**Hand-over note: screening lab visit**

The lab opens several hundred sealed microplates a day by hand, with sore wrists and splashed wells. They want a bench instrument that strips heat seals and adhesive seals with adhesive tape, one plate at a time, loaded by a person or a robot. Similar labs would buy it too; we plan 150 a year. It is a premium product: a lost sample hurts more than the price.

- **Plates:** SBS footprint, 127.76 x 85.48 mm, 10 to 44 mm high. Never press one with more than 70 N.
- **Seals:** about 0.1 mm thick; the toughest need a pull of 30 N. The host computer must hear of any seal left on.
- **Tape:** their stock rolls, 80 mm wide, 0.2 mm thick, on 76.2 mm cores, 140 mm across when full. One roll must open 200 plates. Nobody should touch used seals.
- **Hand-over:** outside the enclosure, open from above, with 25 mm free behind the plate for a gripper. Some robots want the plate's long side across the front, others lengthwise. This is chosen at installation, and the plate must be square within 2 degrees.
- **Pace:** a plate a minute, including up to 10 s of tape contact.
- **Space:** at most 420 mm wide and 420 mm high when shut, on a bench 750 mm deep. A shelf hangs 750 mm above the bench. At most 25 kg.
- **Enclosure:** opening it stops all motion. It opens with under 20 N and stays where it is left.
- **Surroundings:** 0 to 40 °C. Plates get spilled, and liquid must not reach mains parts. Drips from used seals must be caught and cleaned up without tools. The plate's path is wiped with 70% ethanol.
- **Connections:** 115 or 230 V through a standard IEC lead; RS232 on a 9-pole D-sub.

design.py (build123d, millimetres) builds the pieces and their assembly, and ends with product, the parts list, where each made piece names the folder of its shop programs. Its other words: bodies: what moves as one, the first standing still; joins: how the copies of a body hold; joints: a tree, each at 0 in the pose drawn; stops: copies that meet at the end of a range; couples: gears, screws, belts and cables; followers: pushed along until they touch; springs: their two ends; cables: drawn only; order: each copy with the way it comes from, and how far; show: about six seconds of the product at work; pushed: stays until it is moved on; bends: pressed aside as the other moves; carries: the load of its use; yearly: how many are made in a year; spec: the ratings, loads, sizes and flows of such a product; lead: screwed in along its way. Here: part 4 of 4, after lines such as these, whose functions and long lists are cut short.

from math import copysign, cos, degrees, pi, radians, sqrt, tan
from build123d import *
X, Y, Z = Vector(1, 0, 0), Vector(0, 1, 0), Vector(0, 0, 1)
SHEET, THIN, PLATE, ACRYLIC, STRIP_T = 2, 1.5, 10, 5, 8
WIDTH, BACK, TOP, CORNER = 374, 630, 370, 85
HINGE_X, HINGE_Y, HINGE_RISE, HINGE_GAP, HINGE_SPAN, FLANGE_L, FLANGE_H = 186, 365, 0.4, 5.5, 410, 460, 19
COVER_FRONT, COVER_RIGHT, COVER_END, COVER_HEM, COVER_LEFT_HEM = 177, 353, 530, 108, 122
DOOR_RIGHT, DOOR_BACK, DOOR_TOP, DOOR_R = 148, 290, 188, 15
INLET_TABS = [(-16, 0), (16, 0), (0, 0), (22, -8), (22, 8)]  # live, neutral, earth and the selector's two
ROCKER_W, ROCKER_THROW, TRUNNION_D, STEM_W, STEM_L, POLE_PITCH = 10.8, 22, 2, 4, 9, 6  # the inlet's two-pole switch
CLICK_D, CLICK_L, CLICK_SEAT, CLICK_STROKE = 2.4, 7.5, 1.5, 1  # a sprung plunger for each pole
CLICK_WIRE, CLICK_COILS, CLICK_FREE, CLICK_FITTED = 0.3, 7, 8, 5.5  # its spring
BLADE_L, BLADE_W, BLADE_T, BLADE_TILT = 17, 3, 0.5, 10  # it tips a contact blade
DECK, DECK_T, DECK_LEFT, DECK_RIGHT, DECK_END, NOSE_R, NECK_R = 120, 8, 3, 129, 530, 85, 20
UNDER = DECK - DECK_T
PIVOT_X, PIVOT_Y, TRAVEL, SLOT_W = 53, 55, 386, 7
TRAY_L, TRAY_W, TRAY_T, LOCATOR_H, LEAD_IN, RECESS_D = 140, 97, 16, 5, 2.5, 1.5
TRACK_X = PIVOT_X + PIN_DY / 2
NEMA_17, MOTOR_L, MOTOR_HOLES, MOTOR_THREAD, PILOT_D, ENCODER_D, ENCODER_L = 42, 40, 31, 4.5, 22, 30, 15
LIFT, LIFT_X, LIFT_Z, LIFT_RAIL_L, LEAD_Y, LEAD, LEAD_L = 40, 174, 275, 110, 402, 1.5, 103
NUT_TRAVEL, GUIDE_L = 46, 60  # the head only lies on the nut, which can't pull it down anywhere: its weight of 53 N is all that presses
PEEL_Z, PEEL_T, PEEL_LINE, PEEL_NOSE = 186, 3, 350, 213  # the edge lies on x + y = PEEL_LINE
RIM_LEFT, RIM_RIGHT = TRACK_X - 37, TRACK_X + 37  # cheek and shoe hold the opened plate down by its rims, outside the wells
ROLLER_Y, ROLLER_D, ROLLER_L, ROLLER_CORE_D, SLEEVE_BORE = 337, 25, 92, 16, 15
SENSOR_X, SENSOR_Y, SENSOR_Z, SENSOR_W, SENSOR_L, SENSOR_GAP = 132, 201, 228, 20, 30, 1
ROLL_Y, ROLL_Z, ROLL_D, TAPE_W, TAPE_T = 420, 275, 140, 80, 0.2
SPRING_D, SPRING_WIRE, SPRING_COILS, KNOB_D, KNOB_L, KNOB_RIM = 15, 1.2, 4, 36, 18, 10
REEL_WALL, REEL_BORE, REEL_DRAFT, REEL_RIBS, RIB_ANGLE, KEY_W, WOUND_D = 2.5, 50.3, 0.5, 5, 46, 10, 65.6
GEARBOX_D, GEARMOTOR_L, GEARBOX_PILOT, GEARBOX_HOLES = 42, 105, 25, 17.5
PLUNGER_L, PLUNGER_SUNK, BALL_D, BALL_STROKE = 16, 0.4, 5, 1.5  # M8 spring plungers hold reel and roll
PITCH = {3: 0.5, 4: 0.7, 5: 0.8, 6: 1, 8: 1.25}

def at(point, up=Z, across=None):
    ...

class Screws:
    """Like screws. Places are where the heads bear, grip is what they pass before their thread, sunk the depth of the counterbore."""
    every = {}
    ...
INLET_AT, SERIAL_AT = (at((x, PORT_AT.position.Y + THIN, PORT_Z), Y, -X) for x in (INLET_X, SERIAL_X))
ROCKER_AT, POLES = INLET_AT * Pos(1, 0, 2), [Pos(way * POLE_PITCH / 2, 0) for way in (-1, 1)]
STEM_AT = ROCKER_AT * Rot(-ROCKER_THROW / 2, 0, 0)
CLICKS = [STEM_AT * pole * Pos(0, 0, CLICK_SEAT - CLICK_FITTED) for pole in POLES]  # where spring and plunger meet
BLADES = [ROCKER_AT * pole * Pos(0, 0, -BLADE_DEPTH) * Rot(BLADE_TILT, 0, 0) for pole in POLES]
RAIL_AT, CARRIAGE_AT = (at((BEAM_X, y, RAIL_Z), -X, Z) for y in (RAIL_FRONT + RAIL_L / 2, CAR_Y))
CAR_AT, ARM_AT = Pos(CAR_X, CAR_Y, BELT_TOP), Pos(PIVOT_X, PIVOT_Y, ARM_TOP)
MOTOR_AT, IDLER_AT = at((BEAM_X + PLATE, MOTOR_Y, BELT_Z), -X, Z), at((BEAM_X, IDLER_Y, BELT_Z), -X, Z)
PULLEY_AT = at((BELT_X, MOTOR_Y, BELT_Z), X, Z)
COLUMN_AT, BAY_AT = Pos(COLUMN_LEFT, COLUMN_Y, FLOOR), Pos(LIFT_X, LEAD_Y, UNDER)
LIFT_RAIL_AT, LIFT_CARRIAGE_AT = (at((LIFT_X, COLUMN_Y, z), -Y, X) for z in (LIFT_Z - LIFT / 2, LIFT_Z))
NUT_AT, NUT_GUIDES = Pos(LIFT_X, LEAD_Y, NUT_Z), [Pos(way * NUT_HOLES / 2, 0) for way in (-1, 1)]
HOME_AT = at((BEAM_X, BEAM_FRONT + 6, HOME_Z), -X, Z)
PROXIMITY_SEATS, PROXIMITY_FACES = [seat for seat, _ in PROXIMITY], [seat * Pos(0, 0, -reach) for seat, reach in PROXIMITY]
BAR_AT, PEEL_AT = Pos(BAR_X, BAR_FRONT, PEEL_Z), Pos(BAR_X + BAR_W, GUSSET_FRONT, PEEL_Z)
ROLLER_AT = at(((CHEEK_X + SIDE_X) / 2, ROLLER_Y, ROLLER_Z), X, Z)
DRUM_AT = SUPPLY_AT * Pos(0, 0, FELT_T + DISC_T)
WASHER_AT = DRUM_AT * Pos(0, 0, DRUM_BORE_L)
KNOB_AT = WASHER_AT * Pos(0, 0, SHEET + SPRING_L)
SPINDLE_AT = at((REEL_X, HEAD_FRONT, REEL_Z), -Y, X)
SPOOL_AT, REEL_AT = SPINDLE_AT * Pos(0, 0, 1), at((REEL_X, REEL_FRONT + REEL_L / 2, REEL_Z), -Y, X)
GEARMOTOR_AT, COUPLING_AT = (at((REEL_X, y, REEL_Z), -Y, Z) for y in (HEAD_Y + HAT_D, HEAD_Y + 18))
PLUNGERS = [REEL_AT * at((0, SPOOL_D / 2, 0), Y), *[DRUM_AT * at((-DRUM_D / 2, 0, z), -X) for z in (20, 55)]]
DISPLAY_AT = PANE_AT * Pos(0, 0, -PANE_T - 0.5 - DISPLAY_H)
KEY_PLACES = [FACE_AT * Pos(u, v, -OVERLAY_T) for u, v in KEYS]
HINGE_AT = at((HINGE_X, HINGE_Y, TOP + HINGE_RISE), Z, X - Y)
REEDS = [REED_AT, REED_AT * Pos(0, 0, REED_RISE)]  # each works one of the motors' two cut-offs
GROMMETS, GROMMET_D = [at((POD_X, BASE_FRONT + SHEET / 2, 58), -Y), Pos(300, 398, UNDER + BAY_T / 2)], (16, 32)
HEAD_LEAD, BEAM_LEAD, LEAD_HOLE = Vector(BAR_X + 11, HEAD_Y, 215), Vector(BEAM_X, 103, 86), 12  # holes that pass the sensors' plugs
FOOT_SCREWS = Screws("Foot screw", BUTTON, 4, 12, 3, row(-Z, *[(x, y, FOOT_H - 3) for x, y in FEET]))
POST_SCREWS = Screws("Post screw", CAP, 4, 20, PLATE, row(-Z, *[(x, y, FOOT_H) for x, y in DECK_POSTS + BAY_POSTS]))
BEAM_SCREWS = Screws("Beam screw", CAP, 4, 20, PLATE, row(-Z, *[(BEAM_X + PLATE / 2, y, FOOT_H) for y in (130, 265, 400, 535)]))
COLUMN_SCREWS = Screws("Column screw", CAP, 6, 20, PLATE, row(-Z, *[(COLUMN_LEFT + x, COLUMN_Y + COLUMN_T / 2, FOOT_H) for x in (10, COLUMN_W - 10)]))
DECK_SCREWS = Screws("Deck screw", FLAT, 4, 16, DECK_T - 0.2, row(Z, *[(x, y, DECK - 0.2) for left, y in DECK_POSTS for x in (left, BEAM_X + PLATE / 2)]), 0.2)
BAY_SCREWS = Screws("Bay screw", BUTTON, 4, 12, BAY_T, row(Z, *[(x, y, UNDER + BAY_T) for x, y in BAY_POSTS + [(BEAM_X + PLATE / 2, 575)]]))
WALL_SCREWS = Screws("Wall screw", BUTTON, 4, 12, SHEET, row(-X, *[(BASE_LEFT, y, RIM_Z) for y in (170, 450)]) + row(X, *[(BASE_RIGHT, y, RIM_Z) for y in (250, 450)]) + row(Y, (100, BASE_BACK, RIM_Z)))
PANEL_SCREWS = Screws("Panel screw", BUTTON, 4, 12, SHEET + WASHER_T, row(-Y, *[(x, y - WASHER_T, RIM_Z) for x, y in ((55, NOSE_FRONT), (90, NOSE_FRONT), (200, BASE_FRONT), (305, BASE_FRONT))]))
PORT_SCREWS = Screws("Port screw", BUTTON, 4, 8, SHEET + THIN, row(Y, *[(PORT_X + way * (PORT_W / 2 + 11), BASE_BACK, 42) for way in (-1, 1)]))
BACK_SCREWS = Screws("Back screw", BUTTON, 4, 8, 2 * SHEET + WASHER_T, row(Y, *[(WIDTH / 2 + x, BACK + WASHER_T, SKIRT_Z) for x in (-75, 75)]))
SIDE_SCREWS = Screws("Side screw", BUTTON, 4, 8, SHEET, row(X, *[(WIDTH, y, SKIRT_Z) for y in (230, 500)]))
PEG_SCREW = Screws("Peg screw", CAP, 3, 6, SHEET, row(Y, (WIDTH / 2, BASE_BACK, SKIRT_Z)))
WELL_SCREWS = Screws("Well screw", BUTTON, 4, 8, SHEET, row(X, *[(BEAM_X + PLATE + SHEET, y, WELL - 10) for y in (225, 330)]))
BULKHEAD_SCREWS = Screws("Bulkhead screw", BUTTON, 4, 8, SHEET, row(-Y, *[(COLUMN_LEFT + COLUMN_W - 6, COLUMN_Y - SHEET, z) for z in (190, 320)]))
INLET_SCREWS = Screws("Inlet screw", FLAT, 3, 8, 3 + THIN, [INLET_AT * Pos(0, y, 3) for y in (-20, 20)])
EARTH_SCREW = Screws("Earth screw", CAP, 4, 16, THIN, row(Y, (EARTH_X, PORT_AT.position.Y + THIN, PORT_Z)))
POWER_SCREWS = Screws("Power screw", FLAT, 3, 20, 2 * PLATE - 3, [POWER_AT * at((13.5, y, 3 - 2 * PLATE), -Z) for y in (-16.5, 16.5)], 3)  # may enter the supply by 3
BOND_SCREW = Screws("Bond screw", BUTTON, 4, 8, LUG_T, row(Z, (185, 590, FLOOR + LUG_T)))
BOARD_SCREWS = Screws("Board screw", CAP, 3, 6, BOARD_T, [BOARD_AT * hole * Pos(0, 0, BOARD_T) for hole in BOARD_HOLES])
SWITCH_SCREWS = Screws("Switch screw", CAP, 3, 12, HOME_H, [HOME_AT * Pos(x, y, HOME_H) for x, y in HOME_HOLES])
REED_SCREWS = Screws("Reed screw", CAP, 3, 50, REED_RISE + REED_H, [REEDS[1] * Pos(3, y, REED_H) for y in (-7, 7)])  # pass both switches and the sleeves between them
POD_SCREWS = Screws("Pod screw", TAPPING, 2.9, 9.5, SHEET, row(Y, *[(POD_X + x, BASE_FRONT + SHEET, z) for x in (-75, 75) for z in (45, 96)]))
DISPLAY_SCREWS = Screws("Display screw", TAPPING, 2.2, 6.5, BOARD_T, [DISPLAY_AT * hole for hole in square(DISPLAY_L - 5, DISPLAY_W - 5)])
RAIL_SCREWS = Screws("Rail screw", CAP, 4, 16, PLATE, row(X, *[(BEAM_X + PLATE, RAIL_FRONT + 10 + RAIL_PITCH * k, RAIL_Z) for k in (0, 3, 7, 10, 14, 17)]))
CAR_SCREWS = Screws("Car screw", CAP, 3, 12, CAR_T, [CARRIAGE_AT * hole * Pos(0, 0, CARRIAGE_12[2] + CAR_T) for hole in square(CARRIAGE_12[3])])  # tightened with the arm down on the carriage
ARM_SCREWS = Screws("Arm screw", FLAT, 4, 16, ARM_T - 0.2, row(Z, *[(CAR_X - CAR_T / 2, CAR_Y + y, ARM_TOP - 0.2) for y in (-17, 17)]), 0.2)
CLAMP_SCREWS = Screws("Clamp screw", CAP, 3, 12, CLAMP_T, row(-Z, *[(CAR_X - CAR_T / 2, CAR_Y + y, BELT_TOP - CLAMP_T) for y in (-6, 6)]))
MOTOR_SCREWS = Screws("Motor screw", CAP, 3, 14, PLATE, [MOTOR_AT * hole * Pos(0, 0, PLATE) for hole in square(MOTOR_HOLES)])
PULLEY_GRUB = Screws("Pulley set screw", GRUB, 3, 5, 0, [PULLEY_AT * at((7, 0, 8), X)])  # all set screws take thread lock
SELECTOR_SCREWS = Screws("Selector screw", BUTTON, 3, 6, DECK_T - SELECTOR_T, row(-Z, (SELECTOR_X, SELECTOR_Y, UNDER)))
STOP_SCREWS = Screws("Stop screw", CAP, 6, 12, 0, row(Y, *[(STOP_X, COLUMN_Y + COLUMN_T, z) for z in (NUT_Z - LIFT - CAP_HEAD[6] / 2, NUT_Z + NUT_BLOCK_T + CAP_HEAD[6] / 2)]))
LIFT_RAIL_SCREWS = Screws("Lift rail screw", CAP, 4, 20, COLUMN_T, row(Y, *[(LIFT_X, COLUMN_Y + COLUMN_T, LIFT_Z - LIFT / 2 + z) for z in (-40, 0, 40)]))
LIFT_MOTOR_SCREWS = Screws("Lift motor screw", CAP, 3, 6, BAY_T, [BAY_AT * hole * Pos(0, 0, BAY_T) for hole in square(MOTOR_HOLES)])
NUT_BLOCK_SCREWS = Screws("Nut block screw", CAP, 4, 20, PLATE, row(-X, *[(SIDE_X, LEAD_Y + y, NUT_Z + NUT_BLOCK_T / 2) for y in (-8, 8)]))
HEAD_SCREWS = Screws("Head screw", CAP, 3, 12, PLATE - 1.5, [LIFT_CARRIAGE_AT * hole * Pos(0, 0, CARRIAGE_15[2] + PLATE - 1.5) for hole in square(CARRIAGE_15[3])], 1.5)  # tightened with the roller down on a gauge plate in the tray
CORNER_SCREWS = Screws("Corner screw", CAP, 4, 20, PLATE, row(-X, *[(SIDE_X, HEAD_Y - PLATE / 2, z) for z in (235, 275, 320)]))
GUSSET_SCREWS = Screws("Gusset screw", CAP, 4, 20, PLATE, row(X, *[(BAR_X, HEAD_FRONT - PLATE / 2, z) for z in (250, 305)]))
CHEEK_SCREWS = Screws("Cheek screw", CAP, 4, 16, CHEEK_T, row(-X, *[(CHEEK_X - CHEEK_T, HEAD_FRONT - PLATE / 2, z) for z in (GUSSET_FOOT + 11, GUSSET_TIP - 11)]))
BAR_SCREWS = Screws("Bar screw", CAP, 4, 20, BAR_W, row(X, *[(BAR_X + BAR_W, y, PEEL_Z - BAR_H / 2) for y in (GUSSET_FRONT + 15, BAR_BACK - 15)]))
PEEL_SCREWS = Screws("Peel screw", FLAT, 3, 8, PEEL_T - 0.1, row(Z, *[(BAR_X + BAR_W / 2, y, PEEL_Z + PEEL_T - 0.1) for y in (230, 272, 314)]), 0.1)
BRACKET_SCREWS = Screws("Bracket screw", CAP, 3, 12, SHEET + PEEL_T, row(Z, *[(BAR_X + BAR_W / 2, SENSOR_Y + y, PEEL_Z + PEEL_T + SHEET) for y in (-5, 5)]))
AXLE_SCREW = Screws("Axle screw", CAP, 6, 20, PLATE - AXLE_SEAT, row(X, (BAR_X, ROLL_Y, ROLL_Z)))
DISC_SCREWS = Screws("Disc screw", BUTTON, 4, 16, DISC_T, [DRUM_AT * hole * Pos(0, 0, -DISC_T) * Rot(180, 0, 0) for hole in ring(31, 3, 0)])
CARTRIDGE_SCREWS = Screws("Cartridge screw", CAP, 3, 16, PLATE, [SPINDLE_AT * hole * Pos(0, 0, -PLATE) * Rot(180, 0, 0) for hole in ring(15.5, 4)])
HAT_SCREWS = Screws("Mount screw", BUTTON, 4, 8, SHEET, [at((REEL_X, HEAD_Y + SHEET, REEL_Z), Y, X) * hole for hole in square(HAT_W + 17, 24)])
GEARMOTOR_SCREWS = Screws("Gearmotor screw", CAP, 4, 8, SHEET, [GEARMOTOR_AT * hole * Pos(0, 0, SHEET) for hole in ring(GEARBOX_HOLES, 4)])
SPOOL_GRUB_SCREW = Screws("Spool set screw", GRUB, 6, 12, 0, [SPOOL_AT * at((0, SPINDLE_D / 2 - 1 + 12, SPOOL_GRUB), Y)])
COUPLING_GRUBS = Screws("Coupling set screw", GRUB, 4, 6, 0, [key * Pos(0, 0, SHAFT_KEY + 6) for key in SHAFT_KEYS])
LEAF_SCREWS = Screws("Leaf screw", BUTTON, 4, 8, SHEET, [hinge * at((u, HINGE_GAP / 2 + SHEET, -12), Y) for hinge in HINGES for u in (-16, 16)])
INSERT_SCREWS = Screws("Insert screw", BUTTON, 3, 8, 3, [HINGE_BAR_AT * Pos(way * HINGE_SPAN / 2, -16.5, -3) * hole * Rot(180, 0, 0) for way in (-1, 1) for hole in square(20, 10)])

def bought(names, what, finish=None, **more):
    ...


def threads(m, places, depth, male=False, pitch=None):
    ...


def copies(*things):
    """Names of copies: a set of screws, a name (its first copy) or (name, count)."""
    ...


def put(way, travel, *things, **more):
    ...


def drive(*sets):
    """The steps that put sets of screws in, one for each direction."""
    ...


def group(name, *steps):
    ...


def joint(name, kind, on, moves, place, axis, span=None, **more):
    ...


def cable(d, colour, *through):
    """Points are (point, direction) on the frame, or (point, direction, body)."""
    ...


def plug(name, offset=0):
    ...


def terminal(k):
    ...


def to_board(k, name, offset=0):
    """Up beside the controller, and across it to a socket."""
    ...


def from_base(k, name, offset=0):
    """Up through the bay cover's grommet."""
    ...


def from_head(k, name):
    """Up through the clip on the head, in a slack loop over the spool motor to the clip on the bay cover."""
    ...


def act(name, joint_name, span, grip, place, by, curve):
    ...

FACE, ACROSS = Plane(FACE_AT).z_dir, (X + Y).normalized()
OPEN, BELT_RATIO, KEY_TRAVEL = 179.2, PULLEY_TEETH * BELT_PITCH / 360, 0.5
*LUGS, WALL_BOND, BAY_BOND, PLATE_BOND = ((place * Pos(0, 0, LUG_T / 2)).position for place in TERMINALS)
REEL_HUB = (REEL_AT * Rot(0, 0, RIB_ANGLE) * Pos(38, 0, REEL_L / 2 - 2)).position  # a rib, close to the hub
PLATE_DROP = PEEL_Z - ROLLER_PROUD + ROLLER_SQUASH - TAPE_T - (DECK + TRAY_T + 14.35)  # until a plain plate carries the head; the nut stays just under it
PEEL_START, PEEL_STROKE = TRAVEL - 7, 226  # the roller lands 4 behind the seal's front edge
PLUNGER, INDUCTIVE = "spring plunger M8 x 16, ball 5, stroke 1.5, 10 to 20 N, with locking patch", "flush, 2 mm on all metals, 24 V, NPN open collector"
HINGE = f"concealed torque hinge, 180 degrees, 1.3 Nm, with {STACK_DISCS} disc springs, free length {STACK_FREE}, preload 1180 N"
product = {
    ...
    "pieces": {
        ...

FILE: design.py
        **bought("Spindle bearing inner, Spindle bearing outer", "BEARING 6901"), **bought("Roller bearing inner, Roller bearing outer", "BEARING 686"),
        **bought("Shim", "shim ring 12 x 15.5 x 1", "steel"),
        **bought("Spring plunger", PLUNGER, "stainless steel", threads=threads(8, [Pos()], PLUNGER_L, True)), **bought("Spring plunger ball", PLUNGER, "stainless steel"),
        **bought("Tape roll", "roll of peeling tape, 80 wide on a 3 inch card core", "#e9f2ea plastic", material="card", grams=700, prop=True),
        **bought("Tape", "peeling tape, 80 wide", "#e9f2ea clear", material="PET", grams=2, prop=True, flexible=True),
        **bought("Wound tape", "peeling tape, 80 wide, with the seals it has taken", "#e9f2ea plastic", material="PET", grams=40, prop=True),
        **bought("Hinge leaf", HINGE, "black paint", material="steel", threads=threads(4, [at((u, HINGE_GAP / 2, -12), Y) for u in (-16, 16)], 6)),
        **bought("Hinge arm", HINGE, "black paint", material="steel"), **bought("Hinge disc springs", HINGE, "blackened steel", material="spring steel"),
        **{name: {"bought": screws.bought, "finish": "stainless steel"} for name, screws in Screws.every.items()},
    },
    "bodies": {
        "frame": [],
        "pulley": copies("Conveyor motor shaft", "Drive pulley", PULLEY_GRUB),
        "idler": copies("Idler pulley"),
        "car": copies("Conveyor carriage", "Car", "Car arm", "Belt clamp", "Pivot screw", "Peg", "Flag screw-1", CAR_SCREWS, ARM_SCREWS, CLAMP_SCREWS),
        "tray": copies("Tray", "Cam pin"),
        "lead screw": copies("Lead screw"),
        "nut": copies("Lift nut", "Lift flag", ("Guide screw", 2)),
        "head": copies("Lift carriage", "Nut block", "Side plate", "Spool plate", "Gusset", "Cheek", "Peel bar", "Peel plate", "Shoe", "Sensor bracket", ("Dowel", 8),
                       "Seal sensor", "Proximity switch-2", "Proximity switch-3", ("Sensor nut", 2), "Sensor nut-4", "Sensor nut-5", "Supply axle", "Friction disc",
                       "Thrust washer", "Clutch spring", "Bearing cartridge", "Motor mount", "Spool motor", ("Spindle bearing outer", 2), ("Roller bearing outer", 2),
                       "Flag screw-2", "Cable clip-1", "Clip screw-1", NUT_BLOCK_SCREWS, HEAD_SCREWS,
                       CORNER_SCREWS, GUSSET_SCREWS, CHEEK_SCREWS, BAR_SCREWS, PEEL_SCREWS, BRACKET_SCREWS, AXLE_SCREW, CARTRIDGE_SCREWS, HAT_SCREWS, GEARMOTOR_SCREWS),
        "roller": copies("Roller core", "Roller sleeve", ("Roller bearing inner", 2)),
        "drum": copies("Supply drum", "Supply flange", "Spring plunger-2", "Spring plunger-3", "Spring plunger ball-2", "Spring plunger ball-3", DISC_SCREWS),
        "roll": copies("Tape roll"),
        "tape": copies("Tape"),
        "knob": copies("Clutch knob"),
        "spool": copies("Spindle", "Take-up drum", "Spring plunger", "Shim", "Coupling", ("Shaft key", 2), "Spool motor shaft", ("Spindle bearing inner", 2), SPOOL_GRUB_SCREW, COUPLING_GRUBS),
        "detent": copies("Spring plunger ball"),
        "reel": copies(("Reel half", 2), "Wound tape"),
        "cover": copies("Cover wall", "Cover top", ("Cover strip", 2), "Hinge bar", ("Insert", 8), ("Hinge arm", 2), ("Magnet", 2), INSERT_SCREWS),
        "select key": ["Key-1"], "run key": ["Key-2"], "rocker": copies("Mains rocker", ("Rocker spring", 2)),
        "plungers": copies(("Rocker plunger", 2)), "blades": copies(("Contact blade", 2)),  # the two poles move as one
    },
    "joins": [
        ["Housing top-1", "Housing wall-1", "weld"], ["Hood-1", "Housing wall-1", "weld"],  # TIG, dressed flush
        *[["Cover wall-1", name, "glue"] for name in copies("Cover top", ("Cover strip", 2))],  # all acrylic is bonded with UV-curing adhesive
        ["Cover top-1", "Hinge bar-1", "glue"], *[[name, "Hinge bar-1", "press"] for name in copies(("Insert", 8))],
        *[[name, "Cover strip-1", "glue"] for name in copies(("Magnet", 2))],
        ["Bumper-1", "Housing top-1", "glue"], ["Overlay-1", "Pod-1", "glue"], ["Window-1", "Overlay-1", "glue"], ["Friction disc-1", "Side plate-1", "glue"],  # elastic self-adhesive film
        *[[name, "Pod-1", "snap"] for name in copies(("Key switch", 2))],
        ["Reel half-1", "Reel half-2", "glue"], *[["Wound tape-1", name, "linked"] for name in copies(("Reel half", 2))],  # the tape's end sticks to the hub
        ["Drip pan-1", "Bulkhead-1", "rests"],
        ["Pod grommet-1", "Front panel-1", "snap"], ["Bay grommet-1", "Bay cover-1", "snap"],  # rubber lips, squeezed through the hole
        *[[name, "Base wall-1", "press"] for name in copies(("Clinch nut M4", 2), "Clinch nut M3", ("Standoff", 2), "Earth stud-1")],
        *[[name, "Bay cover-1", "press"] for name in copies("Clinch nut M4-5", "Earth stud-2", ("Board standoff", 4))],
        *[[name, "Port panel-1", "press"] for name in ("Clinch nut M4-3", "Clinch nut M4-4", "Clinch nut M3-2", "Clinch nut M3-3")],
        ["Cam pin-1", "Tray-1", "press"], ["Peg-1", "Car arm-1", "press"], ["Roller sleeve-1", "Roller core-1", "press"],
        *[[name, "Side plate-1", "press"] for name in copies(("Dowel", 6))], *[[name, "Cheek-1", "press"] for name in ("Dowel-7", "Dowel-8")],
        *[[name, "Roller core-1", "press"] for name in copies(("Roller bearing inner", 2))],
        *[[name, "Bearing cartridge-1", "press"] for name in copies(("Spindle bearing outer", 2))],
        *[[name, "Spindle-1", "press"] for name in copies(("Spindle bearing inner", 2))],
    ],

    "joints": [
        joint("drive", "hinge", "frame", "pulley", PULLEY_AT, -X, [0, TRAVEL / BELT_RATIO]),
        joint("idler", "hinge", "frame", "idler", IDLER_AT, -X),
        joint("conveyor", "slide", "frame", "car", CARRIAGE_AT, Y, [0, TRAVEL]),  # with the selector turned, the groove's end stops the cam pin 68 short of 0
        joint("swing", "hinge", "car", "tray", ARM_AT, Z, [-90, 0]),
        joint("lead", "hinge", "frame", "lead screw", BAY_AT, Z, [0, NUT_TRAVEL / LEAD * 360]),
        joint("nut", "slide", "frame", "nut", NUT_AT, Z, [-NUT_TRAVEL, 0]),  # it rides on the lead screw, and its guide screws in the head keep it from turning
        joint("lift", "slide", "frame", "head", LIFT_CARRIAGE_AT, Z, [-LIFT, 0]),
        joint("roller", "hinge", "head", "roller", ROLLER_AT, -X),
        joint("unwind", "hinge", "head", "drum", DRUM_AT, X, holds_by=["Friction disc-1", "Supply flange-1"]),
        joint("clutch", "screw", "head", "knob", KNOB_AT, X, [-13 * 360, 5 * 360], pitch=PITCH[8], comes_out=True, after={"cover": OPEN}),
        joint("wind", "hinge", "head", "spool", SPINDLE_AT, -Y),
        joint("cover", "hinge", "frame", "cover", HINGE_AT, (Y - X).normalized(), [0, OPEN], holds_by=["Hinge leaf-1", "Hinge arm-1"]),  # both hinges brake it, and its weight keeps it on either stop
        joint("tape off", "slide", "head", "tape", PEEL_AT, -X, [0, 220], comes_out=True, after={"cover": OPEN}),
        joint("roll off", "slide", "drum", "roll", DRUM_AT, -X, [0, 110], comes_out=True, after={"cover": OPEN}, holds_by=["Spring plunger ball-2", "Tape roll-1"]),
        joint("reel off", "slide", "spool", "reel", REEL_AT, -Y, [0, 115], comes_out=True, after={"cover": OPEN, "tape off": 220}, holds_by=["Spring plunger ball-1", "Reel half-2"]),
        joint("detent", "slide", "spool", "detent", PLUNGERS[0], Z, [-BALL_STROKE, 0]),
        *[joint(name, "slide", "frame", f"{name} key", place, -FACE, [0, KEY_TRAVEL]) for name, place in zip(("select", "run"), KEY_PLACES)],
        joint("mains", "hinge", "frame", "rocker", ROCKER_AT, X, [-ROCKER_THROW, 0], holds_by=["Rocker plunger-1", "Contact blade-1"]),
        joint("click", "slide", "rocker", "plungers", CLICKS[0], Plane(STEM_AT).z_dir, [0, CLICK_STROKE]),
        joint("contact", "hinge", "frame", "blades", BLADES[0], X, [0, 2 * BLADE_TILT]),
    ],
    "stops": [
        *[{"joint": "conveyor", "at": end, "between": [name, "Deck-1"]} for end, name in ((0, "Pivot screw-1"), (TRAVEL, "Peg-1"))],
        *[{"joint": "swing", "at": end, "between": ["Tray-1", "Peg-1"]} for end in (-90, 0)],
        *[{"joint": "lift", "at": end, "between": ["Nut block-1", screw]} for end, screw in zip((-LIFT, 0), STOP_SCREWS.names)],
        {"joint": "nut", "at": -NUT_TRAVEL, "between": ["Lift nut-1", "Stop collar-1"]},
        {"joint": "nut", "at": 0, "between": ["Lift flag-1", "Nut block-1"]},  # through the nut block, which meets the upper stop screw
        {"joint": "cover", "at": 0, "between": ["Cover wall-1", "Front panel-1"]}, {"joint": "cover", "at": OPEN, "between": ["Cover top-1", "Bumper-1"]},
        *[{"joint": "mains", "at": end, "between": ["Mains rocker-1", "Mains inlet-1"]} for end in (-ROCKER_THROW, 0)],
        *[{"joint": "contact", "at": end, "between": ["Contact blade-1", "Mains inlet-1"]} for end in (0, 2 * BLADE_TILT)],
    ],
    "couples": [
        {"follows": "idler", "drive": "drive", "between": ["Idler pulley-1", "Drive pulley-1"], "belt": "Belt-1"},
        {"follows": "conveyor", "drive": "drive", "ratio": BELT_RATIO, "between": ["Belt clamp-1", "Drive pulley-1"], "belt": "Belt-1"},
        {"follows": "nut", "drive": "lead", "ratio": -LEAD / 360, "between": ["Lift nut-1", "Lead screw-1"]},
    ],
    "followers": [
        {"joint": "swing", "between": ["Cam pin-1", "Selector-1"], "pushed": True},  # behind the selector, the deck's groove holds the pin
        {"joint": "lift", "between": ["Nut block-1", "Lift flag-1"], "toward": -1},
        {"joint": "detent", "between": ["Spring plunger ball-1", "Reel half-2"], "toward": 1},
        {"joint": "click", "between": ["Rocker plunger-1", "Contact blade-1"], "toward": -1},
        {"joint": "contact", "between": ["Contact blade-1", "Rocker plunger-1"], "toward": 1},  # past the fulcrum, the plunger's spring tips it either way
    ],
    "bends": [["Tape-1", "Cheek-1"]],
    "springs": [{"copy": "Clutch spring-1", "from": ["head", (WASHER_AT * Pos(0, 0, SHEET)).position], "to": ["knob", KNOB_AT.position]},
                *[{"copy": f"Rocker spring-{k}", "from": ["rocker", (place * Pos(0, 0, CLICK_FITTED)).position], "to": ["plungers", place.position]} for k, place in enumerate(CLICKS, 1)]],
    "cables": [
        *[cable(2.5, colour, ((INLET_AT * Pos(*INLET_TABS[tab], -36)).position, -Y), (terminal(k) + Vector(0, 12, 26), -Y), (terminal(k), -Z))
          for colour, tab, k in (("brown", 0, 0), ("blue", 1, 1), ("white", 3, 3), ("white", 4, 4))],
        cable(2.5, "green", ((INLET_AT * Pos(*INLET_TABS[2], -36)).position, -Y), ((205, 570, 68), -X), ((174, 598, 58), Y), (LUGS[0] + X * 4, -X)),
        cable(2.5, "green", (LUGS[1] - Z * 4, -Z), ((185, 575, 36), X - Y), ((208, 520, 62), -Y), (terminal(2), -Z)),
        cable(2.5, "green", (LUGS[2] - X * 4, -X), ((130, 610, 52), -X), (WALL_BOND + X * 4, -X)),
        cable(2.5, "green", (LUGS[3] + Z * 4, Z), ((170, 600, 90), Z), (BAY_BOND - X * 4, X)),
        cable(2.5, "green", (LUGS[4] + X * 4, X - Z), ((176, 602, 28), -Z), (PLATE_BOND + Y * 4, -Y)),
        *[cable(2, colour, (terminal(7 + k), Z), ((245, 425, 72), X - Y), *from_base(k, "power", 4 * k - 2)) for k, colour in enumerate(("red", "black"))],
        cable(4, "grey", ((MOTOR_AT * Pos(25, 0, -35)).position, Z), ((165, 520, 92), -Y), ((215, 445, 92), X - Y), ((265, 410, 75), X), *from_base(2, "conveyor")),
        cable(3, "black", ((MOTOR_AT * Pos(ENCODER_D / 2, 0, -48)).position, Z), ((170, 520, 88), -Y), ((218, 448, 88), X - Y), ((265, 414, 72), X), *from_base(3, "conveyor encoder")),
        cable(4, "grey", ((LIFT_X, LEAD_Y + 25, UNDER - 35), Y), ((205, 438, 77), X), ((262, 404, 68), X), *from_base(4, "lift")),
        cable(3, "black", ((LIFT_X, LEAD_Y + ENCODER_D / 2, UNDER - 48), Y), ((205, 430, 66), X), ((262, 398, 64), X), *from_base(5, "lift encoder")),
        cable(3, "black", ((HOME_AT * Pos(4, -3, 3.5)).position, Z), (BEAM_LEAD - X * 2, X), (BEAM_LEAD + X * 8, X), ((115.5, 108, 76), -Z), ((115.5, 130, 62), Y), ((115.5, 190, 55), Y),
              ((240, 330, 50), X + Y), *from_base(6, "conveyor home")),
        cable(4, "grey", ((DISPLAY_AT * Pos(0, 0, -8)).position, -FACE), (GROMMETS[0].position - X * 2.5, Y), ((285, 350, 55), Y), *from_base(7, "display")),
        *[cable(2.5, "grey", ((place * Pos(0, 0, -12)).position, -FACE), (GROMMETS[0].position + Vector(2.5, 0, 3 * k - 1.5), Y), ((300, 350, 55), Y), *from_base(8 + k, "keys", 2 * k))
          for k, place in enumerate(KEY_PLACES)],
        cable(4, "grey", ((SERIAL_AT * Pos(0, 0, -12)).position, -Y), ((183, 545, 76), -Y), ((200, 460, 100), X - Y), ((270, 420, 80), X), *from_base(10, "serial")),
        *[cable(3, colour, ((GEARMOTOR_AT * Pos(d / 2, 0, z)).position, Z, "head"), ((195, 470, 250), -X - Z, "head"), ((155, 440, 232), -X - Y, "head"), *from_head(k, name))
          for k, (name, colour, d, z) in enumerate((("spool", "grey", GEARBOX_D, 8 - GEARMOTOR_L), ("spool encoder", "black", ENCODER_D, -8 - GEARMOTOR_L)))],
        cable(3, "black", ((TRACK_X, SENSOR_Y, SENSOR_Z + 8), Z, "head"), ((TRACK_X + 25, SENSOR_Y, SENSOR_Z + 12), X, "head"), ((HEAD_LEAD.X - 3, 225, SENSOR_Z + 4), Y, "head"),
              (HEAD_LEAD - Y * PLATE, Y, "head"), (HEAD_LEAD + Y * 10, Y, "head"), ((142, 412, 232), Y, "head"), *from_head(2, "seal")),
        cable(3, "black", ((PROXIMITY_FACES[1] * Pos(0, 0, SENSOR_L)).position, Z, "head"), ((149, 416, 230), Y, "head"), *from_head(3, "landed")),
        cable(3, "black", ((PROXIMITY_FACES[2] * Pos(0, 0, SENSOR_L)).position, X, "head"), ((160, 430, 224), Z, "head"), *from_head(4, "roll")),
        cable(3, "black", ((PROXIMITY_FACES[0] * Pos(0, 0, SENSOR_L)).position, Y), ((290, 390, 320), X), ((335, 420, 200), -Z), *to_board(11, "lift home")),
        *[cable(3, "black", ((place * Pos(0, 11.5, 3)).position, X), ((100, 545, DECK + 3 + 10 * k), X + Y), ((145, 590, 150 + 4 * k), Y + Z), ((235 + 12 * k, 602, 162 + 8 * k), X), *plug(name))
          for k, (place, name) in enumerate(zip(REEDS, ("interlock", "second interlock")))],
    ],
    "carries": [{"on": ["Tray-1"], "newtons": 60}],
    "spec": {
        "size": [WIDTH, None, 373], "volts": 115, "watts": 100, "ip": 20, "range_c": [0, 40],
        "mates": [["Tray-1", "SBS nest"]],
        "loads": [{"on": "Roller sleeve-1", "newtons": 60, "way": Z}, {"on": "Shoe-1", "newtons": 40, "way": Z, "at": (RIM_RIGHT + 2, PEEL_NOSE + 10, PEEL_Z)},
                  {"on": "Reel half-1", "newtons": 90, "way": -X}, {"joint": "wind", "newton_metres": 6.5}],  # 40 N at the seal and the drag round the peel plate, on a full reel
        "work": [{"drive": "drive", "by": "motor", "out": "conveyor", "travel": TRAVEL, "newtons": 40, "rated": 450},
                 {"drive": "lead", "by": "motor", "out": "nut", "travel": NUT_TRAVEL, "newtons": 60, "rated": 450}],
        "acts": [
            act("switch on", "mains", (0, -ROCKER_THROW), "Mains rocker-1", (ROCKER_AT * Pos(0, -6, 5.5)).position,
                [*copies(("Rocker spring", 2)), *[[f"Rocker plunger-{k}", f"Contact blade-{k}"] for k in (1, 2)]], [[0, 4.7], [-9, 3.6], [-13, -0.4], [-ROCKER_THROW, -1.6]]),
            act("door", "cover", (0, OPEN), "Cover wall-1", (CORNER + 25, COVER_FRONT + ACRYLIC / 2, DOOR_TOP),
                [*copies(("Hinge disc springs", 2)), *[[f"Hinge arm-{k}", f"Hinge {mate}-{k}"] for k in (1, 2) for mate in ("leaf", "disc springs")]], [[0, 15], [40, 17], [120, 11], [OPEN, 4]]),
            act("push tape roll on", "roll off", (110, 0), "Tape roll-1", (TRACK_X - TAPE_W / 2, ROLL_Y, ROLL_Z + 55), [["Spring plunger ball-2", "Tape roll-1"], "bought spring plungers"], [[110, 0], [88, 2], [58, 2], [57, 20], [54, 9], [23, 9], [22, 28], [19, 17], [0, 17]]),
            act("push reel on", "reel off", (115, 0), "Reel half-1", REEL_HUB, [["Spring plunger ball-1", "Reel half-2"], "bought spring plunger"], [[115, 0.5], [56, 0.5], [52, 14], [50, 9], [2, 7], [0, -5]]),
            act("set clutch", "clutch", (-720, 720), "Clutch knob-1", (KNOB_AT * Pos(KNOB_D / 2, 0, 13)).position, ["Clutch spring-1"], [[-720, 25], [720, 55]]),
            {"act": "plate in nest", "mate": "SBS plate", "hold": "Tray-1", "by": ["its weight"], "curve": [[0, 0], [LOCATOR_H, 1]], "source": "worked"},
            act("key press", "select", (0, KEY_TRAVEL), "Key-1", (KEY_PLACES[0] * Pos(0, 0, 2)).position, ["bought switch's dome"], [[0, 0], [0.3, 3], [0.4, 1.5], [KEY_TRAVEL, 4]]),
            act("key press", "run", (0, KEY_TRAVEL), "Key-2", (KEY_PLACES[1] * Pos(0, 0, 2)).position, ["bought switch's dome"], [[0, 0], [0.3, 3], [0.4, 1.5], [KEY_TRAVEL, 4]]),
            act("pull reel off", "reel off", (0, 115), "Reel half-1", REEL_HUB, [["Spring plunger ball-1", "Reel half-2"], "bought spring plunger"], [[0, 15], [2, 7], [51, 9], [55, 0.5], [115, 0.5]]),
        ],
    },
    "order": [  # clinch nuts, standoffs and studs are pressed in, and the housing is welded, before the sheets are coated
        put(None, 0, "Base plate"), put(-Z, 20, ("Foot", 4)), *drive(FOOT_SCREWS), put(Z, 20, ("Post", 5)), *drive(POST_SCREWS),
        put(Z, 20, "Plinth", "Earth terminal-8"), put(Z, 20, "Power supply"), *drive(POWER_SCREWS, BOND_SCREW),
        group("drive", put(None, 0, "Conveyor motor", "Conveyor motor shaft"), put(-X, 30, "Drive pulley"), *drive(PULLEY_GRUB)),
        group("car", put(None, 0, "Car"), put(X, 15, "Flag screw-1")),
        group("conveyor", put(None, 0, "Beam"), put(-X, 20, "Conveyor rail", "Conveyor carriage"), *drive(RAIL_SCREWS),
              put(X, 40, "@drive"), *drive(MOTOR_SCREWS),
              put(-X, 20, "Idler washer", "Home switch"), *drive(SWITCH_SCREWS), put(-X, 20, "Idler pulley"), put(-X, 30, "Idler screw"),
              put(None, 0, "Belt", in_place="wound"), put(-X, 30, "@car"), *drive(CAR_SCREWS), put(-Z, 10, "Belt clamp"), *drive(CLAMP_SCREWS),
              put(Z, 20, "Car arm"), *drive(ARM_SCREWS), put(Z, 15, "Peg")),
        put(Z, 110, "@conveyor"), *drive(BEAM_SCREWS),
        group("column", put(None, 0, "Column"), put(-Y, 30, "Lift rail", "Lift carriage"), *drive(LIFT_RAIL_SCREWS), put(Y, 30, "Proximity switch-1"), put(Y, 10, "Sensor nut-3")),
        put(Z, 110, "@column"), *drive(COLUMN_SCREWS),
        put(X, 260, "Bulkhead"), *drive(WELL_SCREWS, BULKHEAD_SCREWS), put(Z, 50, "Drip pan"),
        group("port", put(None, 0, "Port panel"), put(-Y, 10, "Clinch nut M4-3", "Clinch nut M4-4", "Clinch nut M3-2", "Clinch nut M3-3"),
              put(Y, 50, "Mains inlet", "Mains rocker", ("Rocker spring", 2), ("Rocker plunger", 2), ("Contact blade", 2)),
              *drive(INLET_SCREWS, EARTH_SCREW), put(-Y, 20, "Earth terminal-1"), put(-Y, 20, "Earth nut-1"),
              *[put(-Y, 20, name) for name in copies(("Earth terminal", 5))[1:]], put(-Y, 20, "Earth nut-2"), put(-Y, 20, "Serial socket"), put(Y, 20, ("Jack post", 2))),
        group("wall", put(None, 0, "Base wall"), put(-Y, 10, ("Clinch nut M4", 2), "Clinch nut M3"), put(-X, 25, ("Standoff", 2)), put(Y, 15, "Earth stud-1"),
              put(-Y, 15, "Earth terminal-6"), put(-Y, 15, "Earth nut-3"), put(-Y, 30, "@port"), *drive(PORT_SCREWS)),
        put(Y, 530, "@wall"), *drive(WALL_SCREWS),
        group("pod", put(None, 0, "Pod"), put(FACE, 25, "Display"), *drive(DISPLAY_SCREWS), put(FACE, 20, "Key switch-1", "Key-1"), put(FACE, 20, "Key switch-2", "Key-2"),
              put(FACE, 10, "Window"), put(FACE, 10, "Overlay")),
        group("front", put(None, 0, "Front panel"), put(Y, 10, "Pod grommet"), put(-Y, 20, "@pod"), *drive(POD_SCREWS)),
        put(-Y, 120, "@front"), put(-Y, 10, ("Bonding washer", 4)), *drive(PANEL_SCREWS),
        group("bay", put(None, 0, "Bay cover"), put(-Z, 15, "Clinch nut M4-5", ("Board standoff", 4)), put(Z, 15, "Earth stud-2"), put(-Z, 15, "Earth terminal-7"), put(-Z, 15, "Earth nut-4"),
              put(Z, 10, "Bay grommet", "Cable clip-2"), put(Z, 20, "Clip screw-2"), put(-Z, 110, "Lift motor", "Lead screw"), *drive(LIFT_MOTOR_SCREWS), put(Z, 110, "Stop collar")),
        put(None, 0, "@bay", path=[Z * 70, Y * 100]), *drive(BAY_SCREWS),  # the base is wired while it is open from above
        put(Z, 20, "Controller"), *drive(BOARD_SCREWS),  # every lead is plugged in here, in the open, until the housing goes on; after the base's leads, silicone closes the roof's joints and grommet
        group("deck", put(None, 0, "Deck"), put(Z, 10, "Selector", "Interlock switch"), put(Z, 10, ("Reed sleeve", 2)), put(Z, 10, "Interlock switch-2"),
              *drive(SELECTOR_SCREWS, REED_SCREWS)),
        put(Z, 30, "@deck"), *drive(DECK_SCREWS),  # silicone then closes the gap between deck and roof
        group("tray", put(None, 0, "Tray"), put(-Z, 20, "Cam pin")), put(Z, 20, "@tray"), put(Z, 35, "Pivot screw"),
        group("spindle", put(None, 0, "Bearing cartridge"), put(Y, 15, "Spindle bearing inner-1", "Spindle bearing outer-1"),
              put(-Y, 15, "Spindle bearing inner-2", "Spindle bearing outer-2"), put(Y, 115, "Spindle"), put(-Y, 80, "Shim"), put(-Y, 115, "Take-up drum"),
              *drive(SPOOL_GRUB_SCREW), put(Z, 20, "Spring plunger", "Spring plunger ball"), put(Z, 10, "Shaft key-1")),
        group("spool drive", put(None, 0, "Motor mount"), put(Y, 30, "Spool motor", "Spool motor shaft"), *drive(GEARMOTOR_SCREWS), put(Z, 10, "Shaft key-2")),
        group("roller", put(None, 0, "Roller core"), put(-X, 105, "Roller sleeve"), put(-X, 10, "Roller bearing inner-1", "Roller bearing outer-1"),
              put(X, 10, "Roller bearing inner-2", "Roller bearing outer-2")),
        group("side", put(None, 0, "Side plate"), put(X, 20, ("Dowel", 4)), put(-X, 20, "Dowel-5", "Dowel-6")),
        group("cheek", put(None, 0, "Cheek"), put(X, 20, "Dowel-7", "Dowel-8")),
        group("head", put(None, 0, "Spool plate"), put(-Y, 30, "@spindle"), *drive(CARTRIDGE_SCREWS), put(Y, 20, "Coupling", "Flag screw-2"), put(Y, 30, "@spool drive"),
              *drive(HAT_SCREWS, COUPLING_GRUBS), put(-X, 20, "@side"), *drive(CORNER_SCREWS), put(-X, 20, "Gusset"), *drive(GUSSET_SCREWS),
              put(-X, 110, "@roller"), put(-X, 20, "@cheek"), *drive(CHEEK_SCREWS), put(X, 20, "Peel bar"), *drive(BAR_SCREWS),
              put(Z, 10, "Peel plate", "Shoe"), *drive(PEEL_SCREWS), put(Z, 10, "Sensor bracket"), *drive(BRACKET_SCREWS),
              put(Z, 30, "Seal sensor"), put(Z, 15, "Sensor nut-1"), put(-Z, 25, "Sensor nut-2"), put(-X, 20, "Supply axle"), *drive(AXLE_SCREW),
              put(X, 10, "Cable clip-1"), put(X, 20, "Clip screw-1")),
        put(-Y, 170, "@head"), *drive(HEAD_SCREWS), put(Z, 40, "Lift nut"), put(Z, 40, "Lift flag"), put(Z, 40, "Nut block"), *drive(NUT_BLOCK_SCREWS, STOP_SCREWS),
        put(Z, 35, ("Guide screw", 2), "Proximity switch-2"), put(Z, 25, "Sensor nut-4"), put(X, 20, "Proximity switch-3"), put(X, 25, "Sensor nut-5"),
        group("drum", put(None, 0, "Supply drum"), *[put(-Z, 20, f"Spring plunger-{k}", f"Spring plunger ball-{k}") for k in (2, 3)], put(X, 10, "Supply flange"), *drive(DISC_SCREWS)),
        put(-X, 115, "Friction disc"), put(-X, 115, "@drum"), put(-X, 40, "Thrust washer"), put(-X, 40, "Clutch spring"), put(-X, 25, "Clutch knob"),
        group("reel", put(None, 0, "Reel half-2"), put(-Y, 10, "Reel half-1"), put(None, 0, "Wound tape", in_place="wound")),
        put(-Y, 115, "@reel"), put(-X, 110, "Tape roll"), put(None, 0, "Tape", in_place="threaded"),
        group("cover", put(None, 0, "Cover top"), put(-Z, 20, "Cover wall"), put(-Z, 20, ("Cover strip", 2), "Hinge bar"), put(-Z, 10, ("Insert", 8)), put(X, 10, ("Magnet", 2))),
        group("housing", put(None, 0, "Housing wall"), put(Z, 30, "Housing top"), put(Y, 10, "Hood"), put(Z, 10, "Bumper"),
              *[put(-ACROSS, 20, f"Hinge leaf-{k}", f"Hinge arm-{k}", f"Hinge disc springs-{k}") for k in (1, 2)], *drive(LEAF_SCREWS), put(-ACROSS, 40, "@cover"), *drive(INSERT_SCREWS)),
        put(Z, 260, "@housing"), put(Y, 10, "Bonding washer-5", "Bonding washer-6"), *drive(BACK_SCREWS, SIDE_SCREWS, PEG_SCREW), put(Y, 15, "Serial adapter"), put(Y, 20, ("Thumb screw", 2)),
    ],
    "show": [
        {"move": {"run": KEY_TRAVEL}, "seconds": 0.2}, {"move": {"run": 0}, "seconds": 0.2},
        {"move": {"drive": PEEL_START / BELT_RATIO}, "seconds": 1.6},
        {"move": {"lead": PLATE_DROP / LEAD * 360}, "seconds": 0.8},
        {"move": {"drive": (PEEL_START - PEEL_STROKE) / BELT_RATIO, **{name: PEEL_STROKE / (pi * d) * 360 for name, d in (("wind", WOUND_D), ("unwind", ROLL_D), ("roller", ROLLER_D))}}, "seconds": 1.8, "steady": True},  # the tape turns roll and roller
        {"move": {"lead": 0}, "seconds": 0.7}, {"move": {"drive": 0}, "seconds": 1},
    ],
}
